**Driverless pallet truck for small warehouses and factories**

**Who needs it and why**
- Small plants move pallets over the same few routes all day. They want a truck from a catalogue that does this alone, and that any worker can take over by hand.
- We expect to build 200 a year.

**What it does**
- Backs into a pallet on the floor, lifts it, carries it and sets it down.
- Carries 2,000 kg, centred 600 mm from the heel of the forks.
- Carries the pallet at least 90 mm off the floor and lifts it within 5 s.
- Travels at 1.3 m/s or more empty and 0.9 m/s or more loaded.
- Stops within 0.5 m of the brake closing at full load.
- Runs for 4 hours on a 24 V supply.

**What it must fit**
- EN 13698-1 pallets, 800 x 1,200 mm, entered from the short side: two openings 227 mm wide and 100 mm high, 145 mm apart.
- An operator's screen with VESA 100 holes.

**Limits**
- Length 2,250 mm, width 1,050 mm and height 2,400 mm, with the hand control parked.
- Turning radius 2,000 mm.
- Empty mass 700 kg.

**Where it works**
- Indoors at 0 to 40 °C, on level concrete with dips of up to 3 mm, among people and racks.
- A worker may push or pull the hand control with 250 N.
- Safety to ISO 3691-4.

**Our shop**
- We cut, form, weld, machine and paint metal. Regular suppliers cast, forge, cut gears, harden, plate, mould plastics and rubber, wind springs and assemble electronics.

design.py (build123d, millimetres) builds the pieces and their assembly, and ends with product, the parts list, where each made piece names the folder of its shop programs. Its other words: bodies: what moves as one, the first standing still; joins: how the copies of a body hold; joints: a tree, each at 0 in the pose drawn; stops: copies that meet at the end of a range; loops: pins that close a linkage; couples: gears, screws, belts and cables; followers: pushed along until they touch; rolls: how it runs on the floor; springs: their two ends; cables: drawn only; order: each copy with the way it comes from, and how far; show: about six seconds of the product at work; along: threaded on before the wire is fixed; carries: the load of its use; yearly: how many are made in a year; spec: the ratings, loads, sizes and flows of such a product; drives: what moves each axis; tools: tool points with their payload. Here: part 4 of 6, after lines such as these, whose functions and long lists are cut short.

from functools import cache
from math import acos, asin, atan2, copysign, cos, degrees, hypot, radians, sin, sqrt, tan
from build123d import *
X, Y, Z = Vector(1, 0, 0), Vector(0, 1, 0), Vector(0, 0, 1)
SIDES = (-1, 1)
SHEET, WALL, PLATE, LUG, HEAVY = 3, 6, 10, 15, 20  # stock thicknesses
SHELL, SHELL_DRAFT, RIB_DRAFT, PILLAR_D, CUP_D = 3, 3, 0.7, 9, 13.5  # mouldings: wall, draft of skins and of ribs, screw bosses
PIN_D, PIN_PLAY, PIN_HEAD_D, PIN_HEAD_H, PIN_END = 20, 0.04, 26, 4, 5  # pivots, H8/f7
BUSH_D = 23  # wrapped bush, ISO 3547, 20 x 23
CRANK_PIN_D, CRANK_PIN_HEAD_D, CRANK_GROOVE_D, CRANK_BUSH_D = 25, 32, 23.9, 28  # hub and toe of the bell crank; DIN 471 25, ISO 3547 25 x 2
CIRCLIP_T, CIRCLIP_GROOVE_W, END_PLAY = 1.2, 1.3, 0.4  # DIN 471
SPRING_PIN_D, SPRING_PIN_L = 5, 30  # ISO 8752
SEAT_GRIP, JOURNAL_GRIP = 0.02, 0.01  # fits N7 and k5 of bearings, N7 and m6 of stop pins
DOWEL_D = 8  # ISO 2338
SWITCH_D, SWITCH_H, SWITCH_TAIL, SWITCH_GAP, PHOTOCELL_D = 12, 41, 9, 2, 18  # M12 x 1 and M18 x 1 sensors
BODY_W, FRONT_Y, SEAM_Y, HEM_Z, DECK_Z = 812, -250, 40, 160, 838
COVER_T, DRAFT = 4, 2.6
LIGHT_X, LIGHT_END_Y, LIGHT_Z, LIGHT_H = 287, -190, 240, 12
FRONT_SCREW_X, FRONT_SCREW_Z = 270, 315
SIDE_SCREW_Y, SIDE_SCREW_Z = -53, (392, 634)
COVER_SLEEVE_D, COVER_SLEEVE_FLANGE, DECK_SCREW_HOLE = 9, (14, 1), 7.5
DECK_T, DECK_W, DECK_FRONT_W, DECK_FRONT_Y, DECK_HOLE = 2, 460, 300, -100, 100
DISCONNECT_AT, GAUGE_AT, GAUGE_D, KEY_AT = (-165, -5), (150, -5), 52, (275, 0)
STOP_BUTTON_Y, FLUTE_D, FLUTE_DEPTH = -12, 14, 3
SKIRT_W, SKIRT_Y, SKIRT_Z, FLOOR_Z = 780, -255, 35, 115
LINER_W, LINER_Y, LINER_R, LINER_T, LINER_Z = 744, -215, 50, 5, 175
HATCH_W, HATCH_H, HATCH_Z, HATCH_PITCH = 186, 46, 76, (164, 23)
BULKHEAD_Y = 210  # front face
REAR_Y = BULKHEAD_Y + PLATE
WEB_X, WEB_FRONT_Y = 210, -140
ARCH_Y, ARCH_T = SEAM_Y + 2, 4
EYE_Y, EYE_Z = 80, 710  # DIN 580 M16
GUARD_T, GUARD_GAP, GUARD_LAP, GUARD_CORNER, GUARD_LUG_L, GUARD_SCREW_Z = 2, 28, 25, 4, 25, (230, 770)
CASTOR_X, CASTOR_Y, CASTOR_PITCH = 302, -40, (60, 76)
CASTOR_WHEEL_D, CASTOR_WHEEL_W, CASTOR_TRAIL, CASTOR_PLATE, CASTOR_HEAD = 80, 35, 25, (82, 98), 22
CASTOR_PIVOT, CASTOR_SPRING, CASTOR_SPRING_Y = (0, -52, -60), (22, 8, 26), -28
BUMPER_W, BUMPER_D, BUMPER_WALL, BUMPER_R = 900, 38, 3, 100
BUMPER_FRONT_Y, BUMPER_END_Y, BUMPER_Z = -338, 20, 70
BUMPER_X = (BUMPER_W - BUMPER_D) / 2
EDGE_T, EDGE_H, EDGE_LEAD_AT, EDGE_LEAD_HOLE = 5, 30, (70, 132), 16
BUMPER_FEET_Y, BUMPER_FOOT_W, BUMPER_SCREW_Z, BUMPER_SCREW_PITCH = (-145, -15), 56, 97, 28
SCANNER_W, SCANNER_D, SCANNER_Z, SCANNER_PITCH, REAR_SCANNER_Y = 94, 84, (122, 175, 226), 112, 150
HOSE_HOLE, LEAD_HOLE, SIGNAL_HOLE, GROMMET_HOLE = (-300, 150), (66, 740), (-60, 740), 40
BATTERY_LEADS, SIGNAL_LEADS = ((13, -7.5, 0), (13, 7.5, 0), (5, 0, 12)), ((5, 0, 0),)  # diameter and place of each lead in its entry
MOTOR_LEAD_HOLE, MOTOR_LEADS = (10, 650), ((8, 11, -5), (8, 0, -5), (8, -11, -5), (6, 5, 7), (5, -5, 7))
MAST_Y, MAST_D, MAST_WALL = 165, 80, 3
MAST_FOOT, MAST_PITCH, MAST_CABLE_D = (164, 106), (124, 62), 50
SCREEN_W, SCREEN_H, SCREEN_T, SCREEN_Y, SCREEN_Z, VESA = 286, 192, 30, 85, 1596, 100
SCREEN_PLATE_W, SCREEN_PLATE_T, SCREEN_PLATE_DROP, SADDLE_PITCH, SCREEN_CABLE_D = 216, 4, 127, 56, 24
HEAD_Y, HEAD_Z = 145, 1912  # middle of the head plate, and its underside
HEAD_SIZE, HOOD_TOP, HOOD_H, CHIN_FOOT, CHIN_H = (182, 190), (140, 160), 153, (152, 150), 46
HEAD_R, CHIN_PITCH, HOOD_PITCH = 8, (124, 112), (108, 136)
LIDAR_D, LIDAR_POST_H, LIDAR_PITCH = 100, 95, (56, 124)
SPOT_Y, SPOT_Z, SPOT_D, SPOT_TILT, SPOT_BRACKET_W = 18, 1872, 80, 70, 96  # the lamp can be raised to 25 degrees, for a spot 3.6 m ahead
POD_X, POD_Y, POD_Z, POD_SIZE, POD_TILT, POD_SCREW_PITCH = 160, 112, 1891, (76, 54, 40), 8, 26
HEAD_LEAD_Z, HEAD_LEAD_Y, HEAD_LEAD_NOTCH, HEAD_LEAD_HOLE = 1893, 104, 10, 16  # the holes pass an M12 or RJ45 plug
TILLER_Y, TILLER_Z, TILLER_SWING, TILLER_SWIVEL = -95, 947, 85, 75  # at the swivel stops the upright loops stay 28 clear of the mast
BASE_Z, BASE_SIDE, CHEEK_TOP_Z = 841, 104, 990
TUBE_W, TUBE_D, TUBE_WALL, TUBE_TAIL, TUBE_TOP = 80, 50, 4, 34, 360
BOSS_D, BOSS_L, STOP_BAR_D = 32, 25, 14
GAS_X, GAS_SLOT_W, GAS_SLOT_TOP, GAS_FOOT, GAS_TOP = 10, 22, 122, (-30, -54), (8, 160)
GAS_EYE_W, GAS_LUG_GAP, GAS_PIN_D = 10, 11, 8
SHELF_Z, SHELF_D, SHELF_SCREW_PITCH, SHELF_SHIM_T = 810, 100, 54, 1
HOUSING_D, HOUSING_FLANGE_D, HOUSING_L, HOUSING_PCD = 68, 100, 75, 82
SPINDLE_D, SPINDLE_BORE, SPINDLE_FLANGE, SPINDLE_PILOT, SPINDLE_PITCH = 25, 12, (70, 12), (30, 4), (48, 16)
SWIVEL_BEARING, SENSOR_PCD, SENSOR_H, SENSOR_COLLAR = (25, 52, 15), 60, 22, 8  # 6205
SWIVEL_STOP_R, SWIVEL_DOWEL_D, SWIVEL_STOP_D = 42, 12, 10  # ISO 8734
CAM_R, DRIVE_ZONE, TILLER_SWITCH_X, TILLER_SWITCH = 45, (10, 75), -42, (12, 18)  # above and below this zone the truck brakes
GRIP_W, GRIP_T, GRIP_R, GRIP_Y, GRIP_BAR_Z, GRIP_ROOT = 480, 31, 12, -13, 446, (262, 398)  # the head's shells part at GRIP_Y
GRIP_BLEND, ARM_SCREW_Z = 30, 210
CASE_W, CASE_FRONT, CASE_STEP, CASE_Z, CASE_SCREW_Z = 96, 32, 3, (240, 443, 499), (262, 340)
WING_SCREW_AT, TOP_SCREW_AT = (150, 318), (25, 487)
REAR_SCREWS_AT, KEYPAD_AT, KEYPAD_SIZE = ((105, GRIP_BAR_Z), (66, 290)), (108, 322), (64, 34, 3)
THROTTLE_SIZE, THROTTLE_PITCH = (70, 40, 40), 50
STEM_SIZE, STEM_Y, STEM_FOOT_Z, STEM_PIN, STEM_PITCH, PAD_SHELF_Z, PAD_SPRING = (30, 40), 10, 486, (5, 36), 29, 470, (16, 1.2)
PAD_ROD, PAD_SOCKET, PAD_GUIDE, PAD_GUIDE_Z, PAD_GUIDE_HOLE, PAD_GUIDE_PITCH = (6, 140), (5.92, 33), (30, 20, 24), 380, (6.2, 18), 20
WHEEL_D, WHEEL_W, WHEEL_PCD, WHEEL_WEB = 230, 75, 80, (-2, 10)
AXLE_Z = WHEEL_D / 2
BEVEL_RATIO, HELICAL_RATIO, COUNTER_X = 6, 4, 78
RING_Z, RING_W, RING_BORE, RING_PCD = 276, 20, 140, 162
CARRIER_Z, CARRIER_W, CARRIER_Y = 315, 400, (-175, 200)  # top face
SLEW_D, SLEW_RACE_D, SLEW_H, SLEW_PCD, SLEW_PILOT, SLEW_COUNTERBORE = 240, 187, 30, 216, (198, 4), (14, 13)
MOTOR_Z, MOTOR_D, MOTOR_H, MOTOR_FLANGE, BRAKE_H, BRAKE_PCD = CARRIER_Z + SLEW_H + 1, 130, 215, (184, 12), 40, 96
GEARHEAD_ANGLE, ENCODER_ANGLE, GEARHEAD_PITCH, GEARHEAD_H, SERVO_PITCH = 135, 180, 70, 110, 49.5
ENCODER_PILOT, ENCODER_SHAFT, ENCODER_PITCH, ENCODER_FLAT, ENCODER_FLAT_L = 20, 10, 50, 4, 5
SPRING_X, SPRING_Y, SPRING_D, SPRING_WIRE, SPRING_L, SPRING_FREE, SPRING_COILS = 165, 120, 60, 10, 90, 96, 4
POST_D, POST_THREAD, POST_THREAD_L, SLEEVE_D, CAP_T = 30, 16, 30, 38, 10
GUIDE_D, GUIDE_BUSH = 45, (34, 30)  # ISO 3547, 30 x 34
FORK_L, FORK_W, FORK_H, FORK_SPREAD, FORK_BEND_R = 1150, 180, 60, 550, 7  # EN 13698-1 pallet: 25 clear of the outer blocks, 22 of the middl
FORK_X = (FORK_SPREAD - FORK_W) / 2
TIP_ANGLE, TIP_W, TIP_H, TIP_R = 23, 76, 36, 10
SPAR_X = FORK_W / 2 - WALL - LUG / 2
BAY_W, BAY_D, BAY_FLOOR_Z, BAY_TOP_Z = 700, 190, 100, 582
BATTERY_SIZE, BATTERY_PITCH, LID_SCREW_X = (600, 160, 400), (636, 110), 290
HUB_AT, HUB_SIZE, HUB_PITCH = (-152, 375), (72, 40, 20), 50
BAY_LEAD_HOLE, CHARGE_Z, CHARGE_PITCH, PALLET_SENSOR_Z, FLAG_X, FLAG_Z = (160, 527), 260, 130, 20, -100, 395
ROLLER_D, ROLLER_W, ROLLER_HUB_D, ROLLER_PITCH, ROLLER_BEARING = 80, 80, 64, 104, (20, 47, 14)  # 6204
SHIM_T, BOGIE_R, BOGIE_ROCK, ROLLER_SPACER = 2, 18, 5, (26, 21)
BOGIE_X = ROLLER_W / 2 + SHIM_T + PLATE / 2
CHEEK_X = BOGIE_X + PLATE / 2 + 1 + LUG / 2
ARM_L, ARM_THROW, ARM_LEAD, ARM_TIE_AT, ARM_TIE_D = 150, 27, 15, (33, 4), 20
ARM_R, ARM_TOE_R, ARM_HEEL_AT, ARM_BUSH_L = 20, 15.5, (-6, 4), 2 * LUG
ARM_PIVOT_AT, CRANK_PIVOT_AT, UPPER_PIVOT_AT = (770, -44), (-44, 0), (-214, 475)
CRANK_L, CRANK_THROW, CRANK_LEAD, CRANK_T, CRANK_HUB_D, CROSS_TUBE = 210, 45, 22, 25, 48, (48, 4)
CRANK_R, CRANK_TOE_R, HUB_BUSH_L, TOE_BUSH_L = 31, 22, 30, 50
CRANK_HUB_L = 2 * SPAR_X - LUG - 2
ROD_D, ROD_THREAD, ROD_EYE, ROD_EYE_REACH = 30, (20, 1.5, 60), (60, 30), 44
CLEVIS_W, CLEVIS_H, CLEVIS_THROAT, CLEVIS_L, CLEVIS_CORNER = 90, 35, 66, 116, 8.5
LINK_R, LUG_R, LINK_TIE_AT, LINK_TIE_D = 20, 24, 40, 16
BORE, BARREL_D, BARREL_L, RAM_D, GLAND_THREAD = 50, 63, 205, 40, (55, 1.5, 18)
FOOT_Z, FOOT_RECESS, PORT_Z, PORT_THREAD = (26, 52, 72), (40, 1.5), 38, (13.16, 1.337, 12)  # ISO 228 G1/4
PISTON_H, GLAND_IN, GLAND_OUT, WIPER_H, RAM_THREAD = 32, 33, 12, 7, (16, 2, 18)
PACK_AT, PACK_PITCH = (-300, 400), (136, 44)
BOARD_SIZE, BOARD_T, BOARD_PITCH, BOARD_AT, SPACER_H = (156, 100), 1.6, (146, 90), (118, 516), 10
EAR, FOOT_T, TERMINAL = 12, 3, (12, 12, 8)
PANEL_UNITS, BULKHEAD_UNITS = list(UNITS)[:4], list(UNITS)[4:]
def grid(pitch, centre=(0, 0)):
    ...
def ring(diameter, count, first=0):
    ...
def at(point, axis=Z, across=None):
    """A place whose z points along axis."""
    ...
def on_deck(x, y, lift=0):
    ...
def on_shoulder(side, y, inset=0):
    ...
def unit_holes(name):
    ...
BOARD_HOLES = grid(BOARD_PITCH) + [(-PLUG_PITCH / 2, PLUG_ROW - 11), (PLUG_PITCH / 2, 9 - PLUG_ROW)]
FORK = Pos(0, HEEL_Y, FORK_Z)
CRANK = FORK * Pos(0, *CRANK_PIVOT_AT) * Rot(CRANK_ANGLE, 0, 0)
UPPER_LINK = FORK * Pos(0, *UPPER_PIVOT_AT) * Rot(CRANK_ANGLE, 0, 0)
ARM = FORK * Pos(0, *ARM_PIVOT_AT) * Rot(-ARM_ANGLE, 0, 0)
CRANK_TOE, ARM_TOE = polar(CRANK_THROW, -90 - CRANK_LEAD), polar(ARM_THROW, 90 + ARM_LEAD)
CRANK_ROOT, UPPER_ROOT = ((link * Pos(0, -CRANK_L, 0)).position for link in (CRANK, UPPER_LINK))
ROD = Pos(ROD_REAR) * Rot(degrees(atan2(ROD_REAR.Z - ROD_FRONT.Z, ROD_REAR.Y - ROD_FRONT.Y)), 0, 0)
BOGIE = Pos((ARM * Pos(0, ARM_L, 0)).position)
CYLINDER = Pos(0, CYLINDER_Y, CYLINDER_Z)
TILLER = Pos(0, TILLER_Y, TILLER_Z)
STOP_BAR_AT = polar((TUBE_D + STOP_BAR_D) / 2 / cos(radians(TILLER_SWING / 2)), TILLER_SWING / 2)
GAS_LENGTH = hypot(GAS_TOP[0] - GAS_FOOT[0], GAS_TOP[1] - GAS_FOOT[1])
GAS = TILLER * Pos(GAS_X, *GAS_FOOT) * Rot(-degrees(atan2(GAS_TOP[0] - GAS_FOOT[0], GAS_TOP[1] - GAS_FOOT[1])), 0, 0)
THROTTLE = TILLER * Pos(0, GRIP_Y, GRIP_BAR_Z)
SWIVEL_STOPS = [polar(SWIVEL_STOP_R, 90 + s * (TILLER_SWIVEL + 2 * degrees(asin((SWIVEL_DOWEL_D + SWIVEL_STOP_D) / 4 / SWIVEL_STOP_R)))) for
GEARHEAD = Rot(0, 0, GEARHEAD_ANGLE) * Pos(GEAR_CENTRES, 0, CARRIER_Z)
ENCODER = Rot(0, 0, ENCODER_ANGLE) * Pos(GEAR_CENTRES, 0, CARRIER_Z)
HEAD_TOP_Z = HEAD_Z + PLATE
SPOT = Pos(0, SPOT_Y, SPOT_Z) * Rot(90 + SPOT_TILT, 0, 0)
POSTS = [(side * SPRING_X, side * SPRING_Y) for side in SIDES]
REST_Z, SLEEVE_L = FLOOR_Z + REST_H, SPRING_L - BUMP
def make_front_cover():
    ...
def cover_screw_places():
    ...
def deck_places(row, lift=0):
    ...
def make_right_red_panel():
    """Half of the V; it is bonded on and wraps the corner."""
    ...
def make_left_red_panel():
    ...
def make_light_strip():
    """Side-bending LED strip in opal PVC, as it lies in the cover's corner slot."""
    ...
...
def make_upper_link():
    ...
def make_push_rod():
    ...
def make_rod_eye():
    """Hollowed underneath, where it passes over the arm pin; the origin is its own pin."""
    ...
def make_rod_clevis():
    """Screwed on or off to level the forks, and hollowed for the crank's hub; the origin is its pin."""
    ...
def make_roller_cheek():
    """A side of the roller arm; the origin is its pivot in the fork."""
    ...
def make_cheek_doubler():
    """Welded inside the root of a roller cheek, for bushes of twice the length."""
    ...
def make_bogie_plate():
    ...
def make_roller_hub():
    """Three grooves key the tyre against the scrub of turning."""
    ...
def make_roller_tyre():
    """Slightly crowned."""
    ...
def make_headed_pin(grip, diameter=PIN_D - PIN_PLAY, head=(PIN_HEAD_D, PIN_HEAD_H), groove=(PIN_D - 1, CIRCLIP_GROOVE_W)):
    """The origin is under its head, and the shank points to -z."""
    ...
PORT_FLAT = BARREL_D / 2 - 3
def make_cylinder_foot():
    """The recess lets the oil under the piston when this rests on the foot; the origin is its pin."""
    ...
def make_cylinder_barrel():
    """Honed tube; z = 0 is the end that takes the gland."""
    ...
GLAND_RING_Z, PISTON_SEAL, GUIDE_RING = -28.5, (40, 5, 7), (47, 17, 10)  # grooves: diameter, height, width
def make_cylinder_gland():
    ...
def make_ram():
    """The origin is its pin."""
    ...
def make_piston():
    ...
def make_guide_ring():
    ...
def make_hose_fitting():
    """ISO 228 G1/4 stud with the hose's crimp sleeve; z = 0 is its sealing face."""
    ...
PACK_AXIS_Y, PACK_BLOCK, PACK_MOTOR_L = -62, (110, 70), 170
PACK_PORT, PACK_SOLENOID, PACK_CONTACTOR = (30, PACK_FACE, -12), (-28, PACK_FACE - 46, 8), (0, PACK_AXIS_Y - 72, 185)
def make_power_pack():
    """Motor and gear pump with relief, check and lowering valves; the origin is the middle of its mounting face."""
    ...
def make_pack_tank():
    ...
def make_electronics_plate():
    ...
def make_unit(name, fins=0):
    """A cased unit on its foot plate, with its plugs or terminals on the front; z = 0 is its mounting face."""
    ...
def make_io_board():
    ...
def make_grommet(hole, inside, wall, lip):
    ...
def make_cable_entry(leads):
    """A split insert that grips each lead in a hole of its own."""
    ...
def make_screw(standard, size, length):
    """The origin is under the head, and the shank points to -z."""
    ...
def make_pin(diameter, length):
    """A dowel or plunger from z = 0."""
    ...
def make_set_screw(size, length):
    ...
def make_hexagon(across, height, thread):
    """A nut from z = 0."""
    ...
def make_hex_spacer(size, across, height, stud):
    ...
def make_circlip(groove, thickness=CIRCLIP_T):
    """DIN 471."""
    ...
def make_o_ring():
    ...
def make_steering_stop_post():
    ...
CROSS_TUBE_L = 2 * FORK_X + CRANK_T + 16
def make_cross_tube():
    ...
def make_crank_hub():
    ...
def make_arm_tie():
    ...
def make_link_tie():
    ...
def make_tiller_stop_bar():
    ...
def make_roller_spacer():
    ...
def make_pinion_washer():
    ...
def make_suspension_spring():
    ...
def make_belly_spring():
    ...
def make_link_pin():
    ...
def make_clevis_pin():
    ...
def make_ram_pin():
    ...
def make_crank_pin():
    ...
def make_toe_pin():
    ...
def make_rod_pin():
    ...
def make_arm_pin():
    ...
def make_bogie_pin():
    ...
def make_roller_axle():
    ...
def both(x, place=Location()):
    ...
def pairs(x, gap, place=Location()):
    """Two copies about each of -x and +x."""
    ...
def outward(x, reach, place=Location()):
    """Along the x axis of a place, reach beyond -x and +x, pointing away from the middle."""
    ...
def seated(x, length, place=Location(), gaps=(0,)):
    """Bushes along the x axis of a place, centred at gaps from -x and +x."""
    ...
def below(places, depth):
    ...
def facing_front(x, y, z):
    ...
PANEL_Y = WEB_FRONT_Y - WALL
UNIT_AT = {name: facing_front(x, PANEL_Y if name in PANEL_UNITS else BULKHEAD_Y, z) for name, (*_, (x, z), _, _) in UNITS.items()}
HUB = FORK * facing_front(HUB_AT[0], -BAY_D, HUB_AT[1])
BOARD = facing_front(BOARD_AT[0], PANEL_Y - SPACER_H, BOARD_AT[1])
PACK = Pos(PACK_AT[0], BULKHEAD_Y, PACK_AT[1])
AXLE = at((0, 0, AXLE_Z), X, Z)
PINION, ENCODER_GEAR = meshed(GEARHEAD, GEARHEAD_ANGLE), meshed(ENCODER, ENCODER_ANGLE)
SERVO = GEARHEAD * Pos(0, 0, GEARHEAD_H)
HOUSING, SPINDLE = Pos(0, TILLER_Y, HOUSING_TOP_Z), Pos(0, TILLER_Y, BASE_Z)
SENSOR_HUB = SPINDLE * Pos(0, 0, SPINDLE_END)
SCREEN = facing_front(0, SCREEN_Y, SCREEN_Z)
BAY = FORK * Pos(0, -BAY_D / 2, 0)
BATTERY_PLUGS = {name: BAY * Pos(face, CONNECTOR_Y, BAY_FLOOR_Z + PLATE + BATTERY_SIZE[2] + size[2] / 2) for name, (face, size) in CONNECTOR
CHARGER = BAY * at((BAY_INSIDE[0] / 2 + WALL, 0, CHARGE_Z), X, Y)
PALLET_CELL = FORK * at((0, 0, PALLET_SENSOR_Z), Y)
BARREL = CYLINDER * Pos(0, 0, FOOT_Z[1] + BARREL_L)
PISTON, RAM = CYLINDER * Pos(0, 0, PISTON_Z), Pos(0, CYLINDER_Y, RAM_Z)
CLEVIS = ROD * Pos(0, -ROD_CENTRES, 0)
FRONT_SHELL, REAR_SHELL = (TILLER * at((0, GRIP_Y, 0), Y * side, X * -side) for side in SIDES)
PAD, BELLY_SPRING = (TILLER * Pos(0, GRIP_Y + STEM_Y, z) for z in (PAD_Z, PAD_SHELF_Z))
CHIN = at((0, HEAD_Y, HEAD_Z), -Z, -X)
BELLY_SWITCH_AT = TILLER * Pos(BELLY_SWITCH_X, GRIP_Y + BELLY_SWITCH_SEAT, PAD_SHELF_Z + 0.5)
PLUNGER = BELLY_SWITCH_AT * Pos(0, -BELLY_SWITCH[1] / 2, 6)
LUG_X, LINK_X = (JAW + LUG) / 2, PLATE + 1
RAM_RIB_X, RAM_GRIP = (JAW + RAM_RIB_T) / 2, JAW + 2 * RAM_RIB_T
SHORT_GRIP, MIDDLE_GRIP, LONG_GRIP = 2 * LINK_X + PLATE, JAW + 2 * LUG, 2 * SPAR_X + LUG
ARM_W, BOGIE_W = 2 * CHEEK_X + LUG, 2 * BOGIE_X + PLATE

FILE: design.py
ROLLERS = [BOGIE * at((side * FORK_X, k * ROLLER_PITCH / 2, 0), X * side, Z) for side in SIDES for k in SIDES]
ROLLER_SEATS = [roller * Pos(0, 0, k * (ROLLER_W - ROLLER_BEARING[2]) / 2 - ROLLER_BEARING[2] / 2) for roller in ROLLERS for k in SIDES]
SWIVEL_SEATS = below([HOUSING], SWIVEL_BEARING[2]) + below([HOUSING], HOUSING_L)
CASTORS = both(CASTOR_X, Pos(0, CASTOR_Y, FLOOR_Z))
TILLER_SWITCH_SEAT = TILLER * Pos(TILLER_SWITCH_X, 0, -CAM_R - SWITCH_GAP - TILLER_SWITCH[0])
SHOULDERS = [on_shoulder(side, STOP_BUTTON_Y) for side in SIDES]
SCANNERS = [Pos(0, LINER_Y, SCANNER_SCREWS[0][1]), *[Pos(side * (BODY_W / 2 + PLATE), REAR_SCANNER_Y, SCANNER_SCREWS[0][1]) * Rot(0, 0, 90 * side) for side in SIDES]]  # front, left rear, right rear
SIDE_ARMS = [at((side * HEAD_SIZE[0] / 2, POD_Y, HEAD_Z + PLATE / 2), Z, X * side) for side in SIDES]
GAS_FOOT_GRIP = GAS_LUG_GAP + 2 * WALL
FLIPPED = (Rot(0, 180, 0), Location())

PLACES = {
    "Web": both(WEB_X),
    "Eye pad": both(BODY_W / 2 - ARCH_T - HEAVY / 2, Pos(0, EYE_Y, EYE_Z)),
    "Crank lug": pairs(FORK_X, LUG_X, Pos(CRANK_ROOT)),
    "Cylinder lug": both(LUG_X, CYLINDER),
    "Guard lug": [Pos(side * (GUARD_X - GUARD_T - PLATE / 2), REAR_Y + GUARD_LUG_L, z) for side in SIDES for z in GUARD_SCREW_Z],
    "Side cover arm": [Pos(0, 0, z) * flip for flip in FLIPPED for z in SIDE_SCREW_Z],
    "Front cover arm": [Pos(0, WEB_FRONT_Y, FRONT_SCREW_Z) * flip * Pos(WEB_X + PLATE / 2, 0) for flip in FLIPPED],
    "Carrier rest": [at((x, y, FLOOR_Z), Z, X * side) for side, (x, y) in zip(SIDES, POSTS)],
    "Web bush": seated(WEB_X, PLATE, Pos(UPPER_ROOT)),
    "Battery lead entry": [facing_front(LEAD_HOLE[0], REAR_Y, LEAD_HOLE[1]), FORK * facing_front(BAY_LEAD_HOLE[0], PLATE - BAY_D, BAY_LEAD_HOLE[1])],
    "Lifting eye": [at((side * BODY_W / 2, EYE_Y, EYE_Z), X * side, Z) for side in SIDES],
    "Bumper foot": [at((side * SKIRT_W / 2, y, BUMPER_SCREW_Z), Z, X * side) for side in SIDES for y in BUMPER_FEET_Y],
    "Bumper pad": [Pos(side * (SKIRT_W / 2 - WALL - PLATE / 2), y, BUMPER_SCREW_Z) for side in SIDES for y in BUMPER_FEET_Y],
    "Bumper plug": both(BUMPER_X, at((0, BUMPER_END_Y, BUMPER_Z), Y)),
    "Rear scanner pad": SCANNERS[1:],
    "Safety scanner": SCANNERS,
    "Scanner window": [place * Pos(0, -SCANNER_D / 2, SCANNER_Z[1] - SCANNER_SCREWS[0][1]) for place in SCANNERS],
    "Castor pad": CASTORS,
    "Castor plate": CASTORS,
    "Castor fork": CASTORS,
    "Castor arm": CASTORS,
    "Castor spring": [castor * Pos(0, CASTOR_SPRING_Y, -CASTOR_HEAD - CASTOR_SPRING[2]) for castor in CASTORS],
    "Castor wheel": [castor * Pos(CASTOR_AXLE) * at((k * 5, 0, 0), X * k) for castor in CASTORS for k in SIDES],
    "Guide sleeve": [Pos(x, y, CARRIER_Z - GUIDE_L) for x, y in POSTS],
    "Guide bush": [Pos(x, y, CARRIER_Z - depth) for x, y in POSTS for depth in (GUIDE_L, GUIDE_BUSH[1])],
    "Steering stop post": [Pos(x, y, CARRIER_Z - LUG + 3) for x, y in LIMIT_POSTS],
    "Spring post": [Pos(x, y, REST_Z) for x, y in POSTS],
    "Suspension spring": [Pos(x, y, CARRIER_Z) for x, y in POSTS],
    "Spring cap": [Pos(x, y, CARRIER_Z + SPRING_L) for x, y in POSTS],
    "Steering limit switch": [Pos(x, y, CARRIER_Z) for x, y in LIMIT_SWITCHES],
    "Lift limit switch": [at((x, REAR_Y, z), Y) for x, z in LIFT_SWITCHES],
    "Fork channel": both(FORK_X, FORK),
    "Fork nose": both(FORK_X, FORK * Pos(0, FORK_L, -(TIP_H + WALL) / 2)),
    "Fork tip photocell": both(FORK_X, FORK * at((0, FORK_L, -(TIP_H + WALL) / 2), Y)),
    "Fork spar": pairs(FORK_X, SPAR_X, FORK),
    "Ram rib": both(RAM_RIB_X, RAM),
    "Link lug": both(WEB_X, FORK * Pos(0, *UPPER_PIVOT_AT)),
    "Link bush": seated(WEB_X, PLATE, UPPER_LINK),
    "Charging contact": [CHARGER * Pos(0, k * 28, 12) for k in SIDES],
    "Upper link": pairs(WEB_X, LINK_X, UPPER_LINK),
    "Link tie": both(WEB_X, UPPER_LINK * Pos(0, -LINK_TIE_AT)),
    "Link pin": outward(WEB_X, SHORT_GRIP / 2, Pos(UPPER_ROOT)) + outward(WEB_X, SHORT_GRIP / 2, UPPER_LINK),
    "Bell crank": both(FORK_X, CRANK),
    "Crank doubler": pairs(FORK_X, (CRANK_T + LUG) / 2, CRANK),
    "Crank hub": both(FORK_X, CRANK),
    "Cross tube plug": outward(CROSS_TUBE_L / 2, 0, CRANK * Pos(0, -CRANK_L / 2)),
    "Crank bush": seated(FORK_X, CRANK_T, CRANK * Pos(0, -CRANK_L)),
    "Toe bush": seated(FORK_X, TOE_BUSH_L, CRANK * Pos(0, *CRANK_TOE)),
    "Hub bush": [CRANK * at((side * FORK_X + k * (CRANK_HUB_L / 2 - HUB_BUSH_L), 0, 0), X * k, Z) for side in SIDES for k in SIDES],
    "Crank pin": outward(FORK_X, LONG_GRIP / 2, CRANK),
    "Toe pin": outward(FORK_X, CLEVIS_W / 2, CLEVIS),
    "Clevis pin": [*outward(FORK_X, MIDDLE_GRIP / 2, Pos(CRANK_ROOT)), CYLINDER * at((MIDDLE_GRIP / 2, 0, 0), X, Z)],
    "Ram pin": [RAM * at((RAM_GRIP / 2, 0, 0), X, Z)],
    "Rod clevis": both(FORK_X, CLEVIS),
    "Rod locknut": both(FORK_X, CLEVIS * at((0, CLEVIS_L, 0), Y, X)),
    "Push rod": both(FORK_X, ROD * at((0, -ROD_EYE_REACH, 0), -Y)),
    "Rod eye": both(FORK_X, ROD),
    "Rod pin": outward(FORK_X, 0, ROD),
    "Roller cheek": pairs(FORK_X, CHEEK_X, ARM),
    "Cheek doubler": pairs(FORK_X, CHEEK_X - LUG, ARM),
    "Arm tie": both(FORK_X, ARM * Pos(0, *ARM_TIE_AT)),
    "Arm bush": [ARM * at((side * FORK_X + k * (ARM_W / 2 - ARM_BUSH_L), *hole), X * k, Z) for side in SIDES for k in SIDES for hole in ((0, 0), ARM_TOE)],
    "Arm pin": outward(FORK_X, 0, FORK * Pos(0, *ARM_PIVOT_AT)),
    "Bogie pin": outward(FORK_X, 0, ARM * Pos(0, ARM_L)),
    "Bogie plate": pairs(FORK_X, BOGIE_X, BOGIE),
    "Bogie bush": [BOGIE * at((side * FORK_X + k * (BOGIE_X - PLATE / 2), 0, 0), X * k, Z) for side in SIDES for k in SIDES],
    "Roller axle": ROLLERS,
    "Roller hub": ROLLERS,
    "Roller tyre": ROLLERS,
    "Roller spacer": below(ROLLERS, ROLLER_W / 2 - ROLLER_BEARING[2]),
    "Roller bearing inner ring": ROLLER_SEATS,
    "Roller bearing outer ring": ROLLER_SEATS,
    "Roller shim": [roller * Pos(0, 0, k * (ROLLER_W + SHIM_T) / 2 - SHIM_T / 2) for roller in ROLLERS for k in SIDES],
    "Cylinder bush": [place * at((-CRANK_T / 2, 0, 0), X, Z) for place in (CYLINDER, RAM)],
    "Hose fitting": [CYLINDER * at((-PORT_FLAT, 0, PORT_Z), -X), PACK * at(PACK_PORT, -Y)],
    "Board spacer": [BOARD * Pos(x, y, -SPACER_H) for x, y in BOARD_HOLES],
    "Light strip": [Pos(0, 0, LIGHT_Z) * flip for flip in FLIPPED],
    "Stop button": SHOULDERS,
    "Stop button collar": SHOULDERS,
    "Stop button contacts": below(SHOULDERS, COVER_T),
    "Cover insert": deck_places("front", -COVER_T),
    "Cover sleeve": cover_screw_places(),
    "Mast dowel": [Pos(x, MAST_Y, MAST_PLATE_Z + 2) for x, _ in ring(MAST_PITCH[0], 2)],
    "Screen saddle": [Pos(0, MAST_Y, SCREEN_Z + k * SADDLE_PITCH / 2) for k in SIDES],
    "Lidar post": [Pos(x, y, HEAD_TOP_Z) for x, y in grid(LIDAR_PITCH, (0, HEAD_Y))],
    "Hood post": [Pos(x, y, HEAD_TOP_Z) for x, y in grid(HOOD_PITCH, (0, HEAD_Y))],
    "Hood plug": [Pos(0, HEAD_Y, HEAD_TOP_Z) * place for place in HOOD_PLUGS],
    "Side arm root": SIDE_ARMS,
    "Side arm grommet": [arm * at((0, 0, HEAD_LEAD_Z - HEAD_Z - PLATE / 2), X) for arm in SIDE_ARMS],
    "Side arm": [arm * Pos(0, k * (POD_SIZE[1] + SHEET) / 2, 0) for arm in SIDE_ARMS for k in SIDES],
    "Obstacle sensor": [at((side * POD_X, POD_Y, POD_Z), Z, X * side) * Rot(0, POD_TILT, 0) for side in SIDES],

    "Shelf shim": both(WEB_X - (PLATE + SHELF_SHIM_T) / 2, Pos(0, TILLER_Y, SHELF_Z - LUG / 2)),
    "Swivel bearing inner ring": SWIVEL_SEATS,
    "Swivel bearing outer ring": SWIVEL_SEATS,
    "Swivel stop": [HOUSING * Pos(x, y, -PLATE) for x, y in SWIVEL_STOPS],
    "Tiller cheek": both((BASE_SIDE + HEAVY) / 2, TILLER),
    "Gas spring lug": [TILLER * Pos(GAS_X + k * (GAS_LUG_GAP + WALL) / 2, *GAS_FOOT) for k in SIDES],
    "Tiller boss": both(BASE_SIDE / 2 - 1 - BOSS_L / 2, TILLER),
    "Tiller bush": seated(BASE_SIDE / 2 - 1 - BOSS_L / 2, BOSS_L, TILLER),
    "Lift keypad": [REAR_SHELL * Pos(-x, y, GRIP_T / 2) for x, y in mirrored(KEYPAD_AT)],
    "Belly pad pin": [PAD * at((-STEM_PIN[1] / 2, *STEM_PIN_AT), X)],
    "Gas spring foot pin": [TILLER * at((GAS_X - GAS_FOOT_GRIP / 2, *GAS_FOOT), -X, Z)],
    "Gas spring top pin": [TILLER * at((-TUBE_W / 2, *GAS_TOP), -X, Z)],
    "Tiller pin": [TILLER * at((CHEEK_OUT, 0, 0), X, Z)],
}
CLIPPED = {"Link pin": SHORT_GRIP, "Clevis pin": MIDDLE_GRIP, "Ram pin": RAM_GRIP, "Toe pin": CLEVIS_W, "Crank pin": LONG_GRIP, "Tiller pin": 2 * CHEEK_OUT}
LOCKED = {"Rod pin": (0,), "Arm pin": (SPAR_X,), "Bogie pin": (CHEEK_X,), "Roller axle": (BOGIE_X, -BOGIE_X)}
for pin, grip in CLIPPED.items():
    PLACES[f"{pin} circlip"] = below(PLACES[pin], grip + END_PLAY + CIRCLIP_T)
for pin, locks in LOCKED.items():
    PLACES[f"{pin} lock"] = [place * at((-SPRING_PIN_L / 2, 0, z), X) for place in PLACES[pin] for z in locks]
PLACES["Photocell nut"] = below(PLACES["Fork tip photocell"], WALL + 4) + below([PALLET_CELL], PLATE + 4)
PLACES["Gas spring clip"] = below(PLACES["Gas spring foot pin"], GAS_FOOT_GRIP + END_PLAY + 0.7) + below(PLACES["Gas spring top pin"], TUBE_W + END_PLAY + 0.7)

SCREWS = {  # standard, size, length, places; machine screws go in with thread lock, or with a nylon patch where they touch plastic
    "Castor screw": ("ISO4762", 10, 20, [Pos(x, y, FLOOR_Z + PLATE) for x, y in CASTOR_SCREWS]),
    "Bumper screw": ("ISO7380", 8, 20, bumper_screw_places()),
    "Hatch screw": ("ISO7380", 5, 10, [facing_front(x, SKIRT_Y - SHEET, z) for x, z in grid(HATCH_PITCH, (0, HATCH_Z))]),
    "Guard screw": ("ISO7380", 6, 12, [at((side * GUARD_X, REAR_Y + GUARD_LUG_L, z), X * side) for side in SIDES for z in GUARD_SCREW_Z]),
    "Scanner screw": ("ISO7380", 5, 12, [place * facing_front(x, -WALL, 0) for place in SCANNERS for x, _ in SCANNER_SCREWS]),
    "Wheel screw": ("ISO4762", 12, 25, [AXLE * at((x, y, WHEEL_WEB[0]), -Z) for x, y in ring(WHEEL_PCD, 5)]),
    "Slewing ring screw": ("ISO4762", 8, 45, [Pos(x, y, CARRIER_Z + SLEW_H) for x, y in SLEW_BOLTS]),
    "Gearbox screw": ("ISO4762", 8, 70, [Pos(x, y, MOTOR_Z - SLEW_COUNTERBORE[1]) for x, y in GEARBOX_BOLTS]),
    "Drive unit screw": ("ISO4762", 10, 100, [Pos(x, y, FINGER_Z + WALL * (x > MOTOR_D / 2)) for x, y in RING_BOLTS]),
    "Brake screw": ("ISO4762", 5, 50, [Pos(x, y, MOTOR_Z + MOTOR_H + BRAKE_H) for x, y in ring(BRAKE_PCD, 3, 60)]),
    "Gearhead screw": ("ISO4762", 6, 20, [GEARHEAD * Pos(x, y, PLATE) for x, y in grid((GEARHEAD_PITCH, GEARHEAD_PITCH))]),
    "Steering motor screw": ("ISO4762", 5, 16, [SERVO * Pos(x, y, 8) for x, y in grid((SERVO_PITCH, SERVO_PITCH))]),
    "Pinion screw": ("ISO4762", 6, 16, [PINION * at((0, 0, PINION_Z - SHEET), -Z)]),
    "Encoder screw": ("ISO4762", 4, 10, [ENCODER * Pos(x, y, FOOT_T) for x, y in ring(ENCODER_PITCH, 2, 90)]),
    "Post screw": ("ISO4762", POST_THREAD, 50, [at((x, y, FLOOR_Z - PLATE), -Z) for x, y in POSTS]),
    "Spring cap screw": ("ISO4762", POST_THREAD, 35, below(PLACES["Spring cap"], -CAP_T)),
    "Pack screw": ("ISO4762", 8, 20, [facing_front(x, BULKHEAD_Y - PLATE, z) for x, z in grid(PACK_PITCH, PACK_AT)]),
    "Bulkhead unit screw": ("ISO4762", 4, 10, [facing_front(x, BULKHEAD_Y - FOOT_T, z) for name in BULKHEAD_UNITS for x, z in unit_holes(name)]),
    "Plate unit screw": ("ISO4762", 4, 10, [facing_front(x, PANEL_Y - FOOT_T, z) for name in PANEL_UNITS for x, z in unit_holes(name)]),
    "Electronics plate screw": ("ISO4762", 5, 16, [facing_front(x, PANEL_Y, z) for x, z in PANEL_SCREWS]),
    "Board screw": ("ISO4762", 3, 6, [BOARD * Pos(x, y, BOARD_T) for x, y in BOARD_HOLES]),
    "Battery screw": ("ISO4762", 8, 16, [BAY * Pos(x, y, BAY_FLOOR_Z + PLATE + 4) for x, y in grid(BATTERY_PITCH)]),
    "Sensor hub screw": ("ISO4762", 4, 30, [FORK * facing_front(x, -BAY_D - HUB_SIZE[2], z) for x, z in HUB_SCREWS]),
    "Bay lid screw": ("ISO7380", 5, 12, [BAY * Pos(x, y, BAY_TOP_Z + SHEET) for x, y in grid((2 * LID_SCREW_X, BAY_D - PLATE))]),
    "Charging plate screw": ("ISO7380", 6, 20, [CHARGER * Pos(x, y, 12) for x, y in ring(CHARGE_PITCH, 2, 90)]),
    "Cover screw": ("ISO7380", 6, 16, below(cover_screw_places(), -COVER_SLEEVE_FLANGE[1])),
    "Deck screw": ("ISO7380", 5, 16, deck_places("rear", DECK_T) + deck_places("front", DECK_T)),
    "Mast screw": ("ISO4762", 12, 35, [Pos(x, y, DECK_Z + LUG) for x, y in grid(MAST_PITCH, (0, MAST_Y))]),
    "Screen screw": ("ISO4762", 4, 10, [SCREEN * at((x, y, -SCREEN_T - SCREEN_PLATE_T), -Z) for x, y in grid((VESA, VESA))]),
    "Lidar screw": ("ISO7380", 5, 12, below(PLACES["Lidar post"], -LIDAR_POST_H - 4)),
    "Hood screw": ("ISO7380", 5, 12, below(PLACES["Hood post"], -HOOD_H)),
    "Chin screw": ("ISO4762", 4, 10, [CHIN * Pos(x, y, SHELL) for x, y in grid(CHIN_PITCH)]),
    "Side arm screw": ("ISO7380", 5, 16, [arm * at((WALL, k * POD_SCREW_PITCH / 2, 0), X) for arm in SIDE_ARMS for k in SIDES]),
    "Obstacle sensor screw": ("ISO7380", 5, 12, [at((side * POD_X, POD_Y + k * (POD_SIZE[1] / 2 + SHEET), POD_Z), Y * k) for side in SIDES for k in SIDES]),
    "Spotlight screw": ("ISO7380", 6, 12, outward(SPOT_BRACKET_W / 2, SHEET, Pos(0, SPOT_Y, SPOT_Z))),
    "Spotlight bracket screw": ("ISO7380", 8, 12, [Pos(0, SPOT_Y, HEAD_TOP_Z + SHEET)]),
    "Shelf screw": ("ISO4762", 8, 25, [at((side * (WEB_X + PLATE / 2), TILLER_Y + k * SHELF_SCREW_PITCH / 2, SHELF_Z - LUG / 2), X * side) for side in SIDES for k in SIDES]),
    "Tiller housing screw": ("ISO7380", 6, 20, [HOUSING * Pos(x, y) for x, y in ring(HOUSING_PCD, 4, 45)]),
    "Tiller sensor screw": ("ISO4762", 4, 30, [HOUSING * at((x, y, -HOUSING_L - SENSOR_H), -Z) for x, y in ring(SENSOR_PCD, 2)]),
    "Tiller base screw": ("ISO4762", 8, 25, [SPINDLE * Pos(x, y, LUG) for x, y in grid(SPINDLE_PITCH)]),
    "Fascia screw": ("ISO7380", 5, 12, [facing_front(x, TILLER_Y - BASE_SIDE / 2 - SHEET, BASE_Z + z) for x, z in FASCIA_SCREWS]),
    "Lead clip screw": ("ISO7380", 5, 8, [TILLER * at((TUBE_W / 2, 0, ARM_SCREW_Z), X)]),
    "Tiller head screw": ("ISO7380", 4, 8, [REAR_SHELL * Pos(0, y, CASE_BACK) for y in CASE_SCREW_Z]),
    "Throttle screw": ("ISO7380", 4, 30, [REAR_SHELL * Pos(x, y, CASE_BACK) for x, y in mirrored((THROTTLE_PITCH / 2, GRIP_BAR_Z))]),
    "Wing screw": ("TAPPING", 4.2, 25, [FRONT_SHELL * Pos(x, y, GRIP_T / 2) for x, y in mirrored(WING_SCREW_AT)]),
    "Top screw": ("TAPPING", 4.2, 45, [FRONT_SHELL * Pos(x, y, CASE_FRONT - CASE_STEP) for x, y in mirrored(TOP_SCREW_AT)]),
    "Grip screw": ("TAPPING", 4.2, 16, [REAR_SHELL * Pos(x, y, CUP_SEAT) for x, y in mirrored(*REAR_SCREWS_AT)]),
    "Pad guide screw": ("TAPPING", 4.2, 16, [REAR_SHELL * Pos(x, y, CASE_BACK) for x, y in mirrored((PAD_GUIDE_PITCH / 2, PAD_GUIDE_Z))]),
    "Belly switch screw": ("TAPPING", 2.2, 13, [BELLY_SWITCH_AT * at((side * BELLY_SCREW_PITCH / 2, -BELLY_SWITCH[1], BELLY_SCREW_RISE), -Y) for side in SIDES]),
}
PLACES |= {name: places for name, (*_, places) in SCREWS.items()}


def placed(name, piece=None):
    return [place * (piece or make_screw(*SCREWS[name][:3])) for place in PLACES[name]]


def make_bush(length, inside=PIN_D, outside=BUSH_D):
    return make_ring(outside, inside, length)


def make_spring_pin():
    return make_ring(SPRING_PIN_D, SPRING_PIN_D - 2, SPRING_PIN_L)


def make_gas_pin(grip):
    return make_headed_pin(grip, GAS_PIN_D - 0.05, (14, 3), (6, 0.75))


def make_bearing_ring(bearing, race, outer):
    inside, outside, width = bearing
    return make_ring(outside, race + 0.6, width) if outer else make_ring(race, inside, width)


if __name__ == "__main__":
    assembly = Compound(children=[
        Pos(0, 0, FLOOR_Z) * make_floor_plate(),  # Floor plate-1
        Location() * make_skirt(),  # Skirt-1
        Location() * make_liner(),  # Liner-1
        Pos(0, BULKHEAD_Y, 0) * make_bulkhead(),  # Bulkhead-1
        Pos(0, MAST_Y, MAST_PLATE_Z) * make_mast_plate(),  # Mast plate-1
        Location() * make_arch(),  # Arch-1
        Location() * make_linkage_guard(),  # Linkage guard-1
        facing_front(HOSE_HOLE[0], REAR_Y, HOSE_HOLE[1]) * make_grommet(GROMMET_HOLE, GROMMET_HOLE - 6, PLATE, 2),  # Grommet-1
        facing_front(SIGNAL_HOLE[0], REAR_Y, SIGNAL_HOLE[1]) * make_cable_entry(SIGNAL_LEADS),  # Signal lead entry-1
        facing_front(0, SKIRT_Y, HATCH_Z) * make_wheel_hatch(),  # Wheel hatch-1
        Pos(0, BUMPER_FRONT_Y, BUMPER_Z) * make_bumper(),  # Bumper-1
        Pos(0, BUMPER_FRONT_Y, BUMPER_Z) * make_safety_edge(),  # Safety edge-1
        at((LINER_W / 2, *EDGE_LEAD_AT), -X) * make_grommet(EDGE_LEAD_HOLE, 7, LINER_T, 1.5),  # Edge grommet-1
        at((WEB_X - PLATE / 2, *MOTOR_LEAD_HOLE), X, Y) * make_cable_entry(MOTOR_LEADS),  # Motor lead entry-1
        Location() * make_front_cover(),  # Front cover-1
        Location() * make_left_red_panel(),  # Left red panel-1
        Location() * make_right_red_panel(),  # Right red panel-1
        on_deck(0, SEAM_Y) * make_deck(),  # Deck-1
        on_deck(*DISCONNECT_AT, DECK_T) * make_knob(58, 58, 0, DECK_T, flutes=10),  # Disconnect knob-1
        on_deck(*DISCONNECT_AT) * make_contact_block(56, 60),  # Disconnect switch-1
        on_deck(*KEY_AT) * make_key_switch(),  # Key switch-1
        on_deck(*KEY_AT, -COVER_T) * make_contact_block(30, 26),  # Key switch contacts-1
        on_deck(*GAUGE_AT, DECK_T) * make_battery_gauge(),  # Battery gauge-1
        Pos(0, MAST_Y, DECK_Z) * make_mast_foot(),  # Mast foot-1
        Pos(0, MAST_Y, DECK_Z + LUG) * make_mast(),  # Mast-1
        Pos(0, SCREEN_Y + SCREEN_T, SCREEN_Z) * make_screen_plate(),  # Screen plate-1
        at((0, SCREEN_Y + SCREEN_T, SCREEN_Z), Y) * make_ring(SCREEN_CABLE_D + 0.4, SCREEN_CABLE_D - 6, 16),  # Screen lead sleeve-1
        SCREEN * make_screen_case(),  # Screen case-1
        SCREEN * make_screen_bezel(),  # Screen bezel-1
        SCREEN * make_screen_display(),  # Screen display-1
        Pos(0, HEAD_Y, HEAD_Z) * make_head_plate(),  # Head plate-1
        Pos(0, HEAD_Y, HEAD_TOP_Z) * make_head_hood(),  # Head hood-1
        CHIN * make_head_chin(),  # Head chin-1
        Pos(0, HEAD_Y, HEAD_TOP_Z + LIDAR_POST_H) * make_lidar(),  # Navigation lidar-1
        Pos(0, SPOT_Y, SPOT_Z) * make_spotlight_bracket(),  # Spotlight bracket-1
        SPOT * make_spotlight(),  # Spotlight-1
        SPOT * make_spotlight_lens(),  # Spotlight lens-1
        Pos(0, TILLER_Y, SHELF_Z) * make_tiller_shelf(),  # Tiller shelf-1
        HOUSING * make_tiller_housing(),  # Tiller housing-1
        SPINDLE * make_tiller_spindle(),  # Tiller spindle-1
        HOUSING * make_friction_ring(),  # Friction ring-1
        SPINDLE * Pos(0, 0, SPINDLE_CLIP - CIRCLIP_T) * make_circlip(23.9),  # Spindle circlip-1
        HOUSING * Pos(0, 0, -HOUSING_L) * make_tiller_sensor(),  # Tiller sensor-1
        SENSOR_HUB * make_tiller_sensor_hub(),  # Tiller sensor hub-1
        SENSOR_HUB * at((0, SPINDLE_D / 2 + 3.99, SENSOR_COLLAR / 2), Y) * make_set_screw(4, 4),  # Sensor set screw-1
        SPINDLE * make_tiller_base(),  # Tiller base-1
        SPINDLE * Pos(0, SWIVEL_STOP_R, -16) * make_pin(SWIVEL_DOWEL_D + JOURNAL_GRIP, 30),  # Swivel dowel-1
        TILLER * Pos(0, *STOP_BAR_AT) * make_tiller_stop_bar(),  # Tiller stop bar-1
        TILLER_SWITCH_SEAT * make_switch_tab(),  # Switch tab-1
        TILLER_SWITCH_SEAT * make_proximity_switch(*TILLER_SWITCH),  # Tiller switch-1
        Pos(0, TILLER_Y - BASE_SIDE / 2, BASE_Z) * make_tiller_fascia(),  # Tiller fascia-1
        TILLER * make_tiller_arm(),  # Tiller arm-1
        TILLER * Pos(-TUBE_W / 2, 0, 0) * make_tiller_cam(),  # Tiller cam-1
        GAS * make_gas_spring_rod(),  # Gas spring rod-1
        GAS * Pos(0, 0, GAS_LENGTH) * make_gas_spring_tube(),  # Gas spring tube-1
        FRONT_SHELL * make_front_shell(),  # Front shell-1
        REAR_SHELL * make_rear_shell(),  # Rear shell-1
        THROTTLE * Pos(-(CASE_W + 1) / 2, 0, 0) * make_left_paddle(),  # Left paddle-1
        THROTTLE * Pos((CASE_W + 1) / 2, 0, 0) * make_right_paddle(),  # Right paddle-1
        THROTTLE * make_throttle_shaft(),  # Throttle shaft-1
        THROTTLE * make_throttle_unit(),  # Throttle unit-1
        THROTTLE * make_throttle_hub(),  # Throttle hub-1
        PAD * make_belly_pad(),  # Belly pad-1
        PAD * Pos(PAD_SOCKET_AT + Z * PAD_SOCKET[1]) * make_pad_rod(),  # Pad rod-1
        TILLER * Pos(0, GRIP_Y + CASE_FLOOR - PAD_GUIDE[1] / 2, PAD_GUIDE_Z) * make_pad_guide(),  # Pad guide-1
        BELLY_SPRING * make_belly_spring(),  # Belly spring-1
        BELLY_SWITCH_AT * make_belly_switch(),  # Belly switch-1
        PLUNGER * make_pin(3, STEM_FOOT_Z - PAD_SHELF_Z - 6.5),  # Belly switch plunger-1
        Pos(0, 0, CARRIER_Z) * make_drive_carrier(),  # Drive carrier-1
        Pos(0, 0, CARRIER_Z) * make_slewing_outer_ring(),  # Slewing outer ring-1
        Pos(0, 0, CARRIER_Z) * make_slewing_inner_ring(),  # Slewing inner ring-1
        Pos(0, 0, RING_Z) * make_ring_gear(),  # Ring gear-1
        Pos(*RING_DOWEL, RING_Z - 10) * make_pin(DOWEL_D, 20),  # Ring gear dowel-1
        Pos(0, 0, AXLE_Z) * make_gearbox_housing(),  # Gearbox housing-1
        Pos(0, 0, AXLE_Z) * make_gearbox_input(),  # Gearbox input-1
        Pos(COUNTER_X, 0, AXLE_Z) * make_gearbox_countershaft(),  # Gearbox countershaft-1
        AXLE * make_gearbox_output(),  # Gearbox output-1
        AXLE * make_drive_wheel_rim(),  # Drive wheel rim-1
        AXLE * make_drive_wheel_tyre(),  # Drive wheel tyre-1
        Pos(0, 0, MOTOR_Z) * make_traction_motor(),  # Traction motor-1
        Pos(0, 0, MOTOR_Z) * make_traction_rotor(),  # Traction rotor-1
        Pos(0, 0, MOTOR_Z + MOTOR_H) * make_brake(),  # Brake-1
        Pos(0, 0, MOTOR_Z + MOTOR_H) * make_brake_disc(),  # Brake disc-1
        Pos(0, 0, FINGER_Z) * make_steering_finger(),  # Steering finger-1
        GEARHEAD * make_gearhead(),  # Gearhead-1
        PINION * make_gearhead_output(),  # Gearhead output-1
        GEARHEAD * make_gearhead_input(),  # Gearhead input-1
        PINION * Pos(KEY_SEAT, 0, PINION_Z) * make_key(),  # Pinion key-1
        PINION * Pos(0, 0, PINION_Z) * make_steering_pinion(),  # Steering pinion-1
        PINION * Pos(0, 0, PINION_Z - SHEET) * make_pinion_washer(),  # Pinion washer-1
        SERVO * make_steering_motor(),  # Steering motor-1
        SERVO * make_steering_rotor(),  # Steering rotor-1
        ENCODER * make_steering_encoder(),  # Steering encoder-1
        ENCODER_GEAR * make_encoder_shaft(),  # Encoder shaft-1
        ENCODER_GEAR * Pos(0, 0, ENCODER_GEAR_Z) * make_encoder_gear(),  # Encoder gear-1
        ENCODER_GEAR * at((ENCODER_FLAT + 7.99, 0, ENCODER_GEAR_Z - ENCODER_HUB[1] / 2), X) * make_set_screw(4, 8),  # Encoder set screw-1
        FORK * make_heel_plate(),  # Heel plate-1
        FORK * Pos(0, -BAY_D, 0) * make_bay_front(),  # Bay front-1
        FORK * Pos(-(BAY_INSIDE[0] + WALL) / 2, 0, 0) * make_left_bay_side(),  # Left bay side-1
        FORK * Pos((BAY_INSIDE[0] + WALL) / 2, 0, 0) * make_right_bay_side(),  # Right bay side-1
        BAY * Pos(0, 0, BAY_FLOOR_Z) * make_bay_floor(),  # Bay floor-1
        BAY * Pos(0, 0, BAY_TOP_Z) * make_bay_lid(),  # Bay lid-1
        FORK * Pos(FLAG_X, -BAY_D, FLAG_Z) * make_lift_flag(),  # Lift flag-1
        PALLET_CELL * make_photocell(),  # Pallet photocell-1
        BAY * Pos(0, 0, BAY_FLOOR_Z + PLATE) * make_battery(),  # Battery-1
        BATTERY_PLUGS["battery"] * make_battery_plug("battery"),  # Battery plug-1
        BATTERY_PLUGS["charging"] * make_battery_plug("charging"),  # Charging plug-1
        HUB * make_sensor_hub(),  # Sensor hub-1
        CHARGER * make_charging_plate(),  # Charging plate-1
        CRANK * Pos(0, -CRANK_L / 2, 0) * make_cross_tube(),  # Cross tube-1
        CYLINDER * make_cylinder_foot(),  # Cylinder foot-1
        BARREL * make_cylinder_barrel(),  # Cylinder barrel-1
        BARREL * make_cylinder_gland(),  # Cylinder gland-1
        BARREL * Pos(0, 0, GLAND_RING_Z) * make_o_ring(),  # Gland O-ring-1
        BARREL * Pos(0, 0, GLAND_OUT - WIPER_H) * make_ring(BORE, RAM_D, WIPER_H),  # Rod wiper-1
        RAM * make_ram(),  # Ram-1
        PISTON * make_piston(),  # Piston-1
        PISTON * Pos(0, 0, PISTON_SEAL[1] + 0.7) * make_ring(BORE + 1.2, PISTON_SEAL[0], PISTON_SEAL[2] - 0.7),  # Piston seal-1
        PISTON * Pos(0, 0, GUIDE_RING[1] + 0.1) * make_guide_ring(),  # Guide ring-1
        PACK * make_power_pack(),  # Power pack-1
        PACK * Pos(0, PACK_AXIS_Y, -PACK_BLOCK[1] / 2) * make_pack_tank(),  # Pack tank-1
        Pos(0, WEB_FRONT_Y, 0) * make_electronics_plate(),  # Electronics plate-1
        BOARD * make_io_board(),  # IO board-1
        UNIT_AT["Navigation computer"] * make_unit("Navigation computer", fins=12),  # Navigation computer-1
        UNIT_AT["Converter"] * make_unit("Converter", fins=7),  # Converter-1
        UNIT_AT["Traction drive"] * make_unit("Traction drive", fins=10),  # Traction drive-1

        UNIT_AT["Steering drive"] * make_unit("Steering drive", fins=8),  # Steering drive-1
        UNIT_AT["Safety controller"] * make_unit("Safety controller"),  # Safety controller-1
        UNIT_AT["Router"] * make_unit("Router"),  # Router-1
        UNIT_AT["Main contactor"] * make_unit("Main contactor"),  # Main contactor-1
        UNIT_AT["Main fuse"] * make_unit("Main fuse"),  # Main fuse-1
        UNIT_AT["Control fuse"] * make_unit("Control fuse"),  # Control fuse-1
        UNIT_AT["Steering fuse"] * make_unit("Steering fuse"),  # Steering fuse-1
        UNIT_AT["Minus busbar"] * make_unit("Minus busbar"),  # Minus busbar-1
        UNIT_AT["Speaker"] * make_unit("Speaker"),  # Speaker-1
        *placed("Web", make_web()),  # Web
        *placed("Eye pad", make_eye_pad()),  # Eye pad
        *placed("Crank lug", make_crank_lug()),  # Crank lug
        *placed("Cylinder lug", make_cylinder_lug()),  # Cylinder lug
        *placed("Guard lug", make_guard_lug()),  # Guard lug
        *placed("Side cover arm", make_side_cover_arm()),  # Side cover arm
        *placed("Front cover arm", make_front_cover_arm()),  # Front cover arm
        *placed("Carrier rest", make_carrier_rest()),  # Carrier rest
        *placed("Web bush", make_bush(PLATE)),  # Web bush
        *placed("Battery lead entry", make_cable_entry(BATTERY_LEADS)),  # Battery lead entry
        *placed("Lifting eye", make_lifting_eye()),  # Lifting eye
        *placed("Bumper foot", make_bumper_foot()),  # Bumper foot
        *placed("Bumper pad", make_bumper_pad()),  # Bumper pad
        *placed("Rear scanner pad", make_rear_scanner_pad()),  # Rear scanner pad
        *placed("Safety scanner", make_safety_scanner()),  # Safety scanner
        *placed("Scanner window", make_scanner_window()),  # Scanner window
        *placed("Bumper plug", make_tube_plug(BUMPER_D, BUMPER_WALL, 12)),  # Bumper plug
        *placed("Castor pad", make_castor_pad()),  # Castor pad
        *placed("Castor plate", make_castor_plate()),  # Castor plate
        *placed("Castor fork", make_castor_fork()),  # Castor fork
        *placed("Castor arm", make_castor_arm()),  # Castor arm
        *placed("Castor spring", make_ring(*CASTOR_SPRING)),  # Castor spring
        *placed("Castor wheel", make_castor_wheel()),  # Castor wheel
        *placed("Guide sleeve", make_guide_sleeve()),  # Guide sleeve
        *placed("Guide bush", make_bush(GUIDE_BUSH[1], POST_D, GUIDE_BUSH[0])),  # Guide bush
        *placed("Steering stop post", make_steering_stop_post()),  # Steering stop post
        *placed("Spring post", make_spring_post()),  # Spring post
        *placed("Suspension spring", make_suspension_spring()),  # Suspension spring
        *placed("Spring cap", make_spring_cap()),  # Spring cap
        *placed("Steering limit switch", make_proximity_switch()),  # Steering limit switch
        *placed("Lift limit switch", make_proximity_switch()),  # Lift limit switch
        *placed("Fork channel", make_fork_channel()),  # Fork channel
        *placed("Fork nose", make_fork_nose()),  # Fork nose
        *placed("Fork tip photocell", make_photocell()),  # Fork tip photocell
        *placed("Photocell nut", make_hexagon(24, 4, PHOTOCELL_D)),  # Photocell nut
        *placed("Fork spar", make_fork_spar()),  # Fork spar
        *placed("Ram rib", make_ram_rib()),  # Ram rib
        *placed("Link lug", make_link_lug()),  # Link lug
        *placed("Link bush", make_bush(PLATE)),  # Link bush
        *placed("Charging contact", make_charging_contact()),  # Charging contact
        *placed("Upper link", make_upper_link()),  # Upper link
        *placed("Link tie", make_link_tie()),  # Link tie
        *placed("Link pin", make_link_pin()),  # Link pin
        *placed("Bell crank", make_bell_crank()),  # Bell crank
        *placed("Crank doubler", make_crank_doubler()),  # Crank doubler
        *placed("Crank hub", make_crank_hub()),  # Crank hub
        *placed("Cross tube plug", make_tube_plug(*CROSS_TUBE, 3)),  # Cross tube plug
        *placed("Crank bush", make_bush(CRANK_T)),  # Crank bush
        *placed("Toe bush", make_bush(TOE_BUSH_L, CRANK_PIN_D, CRANK_BUSH_D)),  # Toe bush
        *placed("Hub bush", make_bush(HUB_BUSH_L, CRANK_PIN_D, CRANK_BUSH_D)),  # Hub bush
        *placed("Crank pin", make_crank_pin()),  # Crank pin
        *placed("Toe pin", make_toe_pin()),  # Toe pin
        *placed("Clevis pin", make_clevis_pin()),  # Clevis pin
        *placed("Ram pin", make_ram_pin()),  # Ram pin
        *placed("Rod clevis", make_rod_clevis()),  # Rod clevis
        *placed("Rod locknut", make_hexagon(30, 10, ROD_THREAD[0])),  # Rod locknut
        *placed("Push rod", make_push_rod()),  # Push rod
        *placed("Rod eye", make_rod_eye()),  # Rod eye
        *placed("Rod pin", make_rod_pin()),  # Rod pin
        *placed("Roller cheek", make_roller_cheek()),  # Roller cheek
        *placed("Cheek doubler", make_cheek_doubler()),  # Cheek doubler
        *placed("Arm tie", make_arm_tie()),  # Arm tie
        *placed("Arm bush", make_bush(ARM_BUSH_L)),  # Arm bush
        *placed("Arm pin", make_arm_pin()),  # Arm pin
        *placed("Bogie pin", make_bogie_pin()),  # Bogie pin
        *placed("Bogie plate", make_bogie_plate()),  # Bogie plate
        *placed("Bogie bush", make_bush(PLATE)),  # Bogie bush
        *placed("Roller axle", make_roller_axle()),  # Roller axle
        *placed("Roller hub", make_roller_hub()),  # Roller hub
        *placed("Roller tyre", make_roller_tyre()),  # Roller tyre
        *placed("Roller spacer", make_roller_spacer()),  # Roller spacer
        *placed("Roller bearing inner ring", make_bearing_ring(ROLLER_BEARING, 28.6, outer=False)),  # Roller bearing inner ring
        *placed("Roller bearing outer ring", make_bearing_ring(ROLLER_BEARING, 28.6, outer=True)),  # Roller bearing outer ring
        *placed("Roller shim", make_ring(28, PIN_D + 0.1, SHIM_T)),  # Roller shim
        *placed("Cylinder bush", make_bush(CRANK_T)),  # Cylinder bush
        *placed("Hose fitting", make_hose_fitting()),  # Hose fitting
        *placed("Board spacer", make_hex_spacer(3, 5.5, SPACER_H, 6)),  # Board spacer
        *placed("Light strip", make_light_strip()),  # Light strip
        *placed("Stop button", make_knob(40, 34, 6, COVER_T)),  # Stop button
        *placed("Stop button collar", make_stop_collar()),  # Stop button collar
        *placed("Stop button contacts", make_contact_block(32, 32)),  # Stop button contacts
        *placed("Cover insert", make_cover_insert()),  # Cover insert
        *placed("Cover sleeve", make_cover_sleeve()),  # Cover sleeve
        *placed("Mast dowel", make_pin(DOWEL_D, 30)),  # Mast dowel
        *placed("Screen saddle", make_screen_saddle()),  # Screen saddle
        *placed("Lidar post", make_hex_spacer(5, 8, LIDAR_POST_H, 9)),  # Lidar post
        *placed("Hood post", make_hex_spacer(5, 8, HOOD_H - SHELL, 9)),  # Hood post
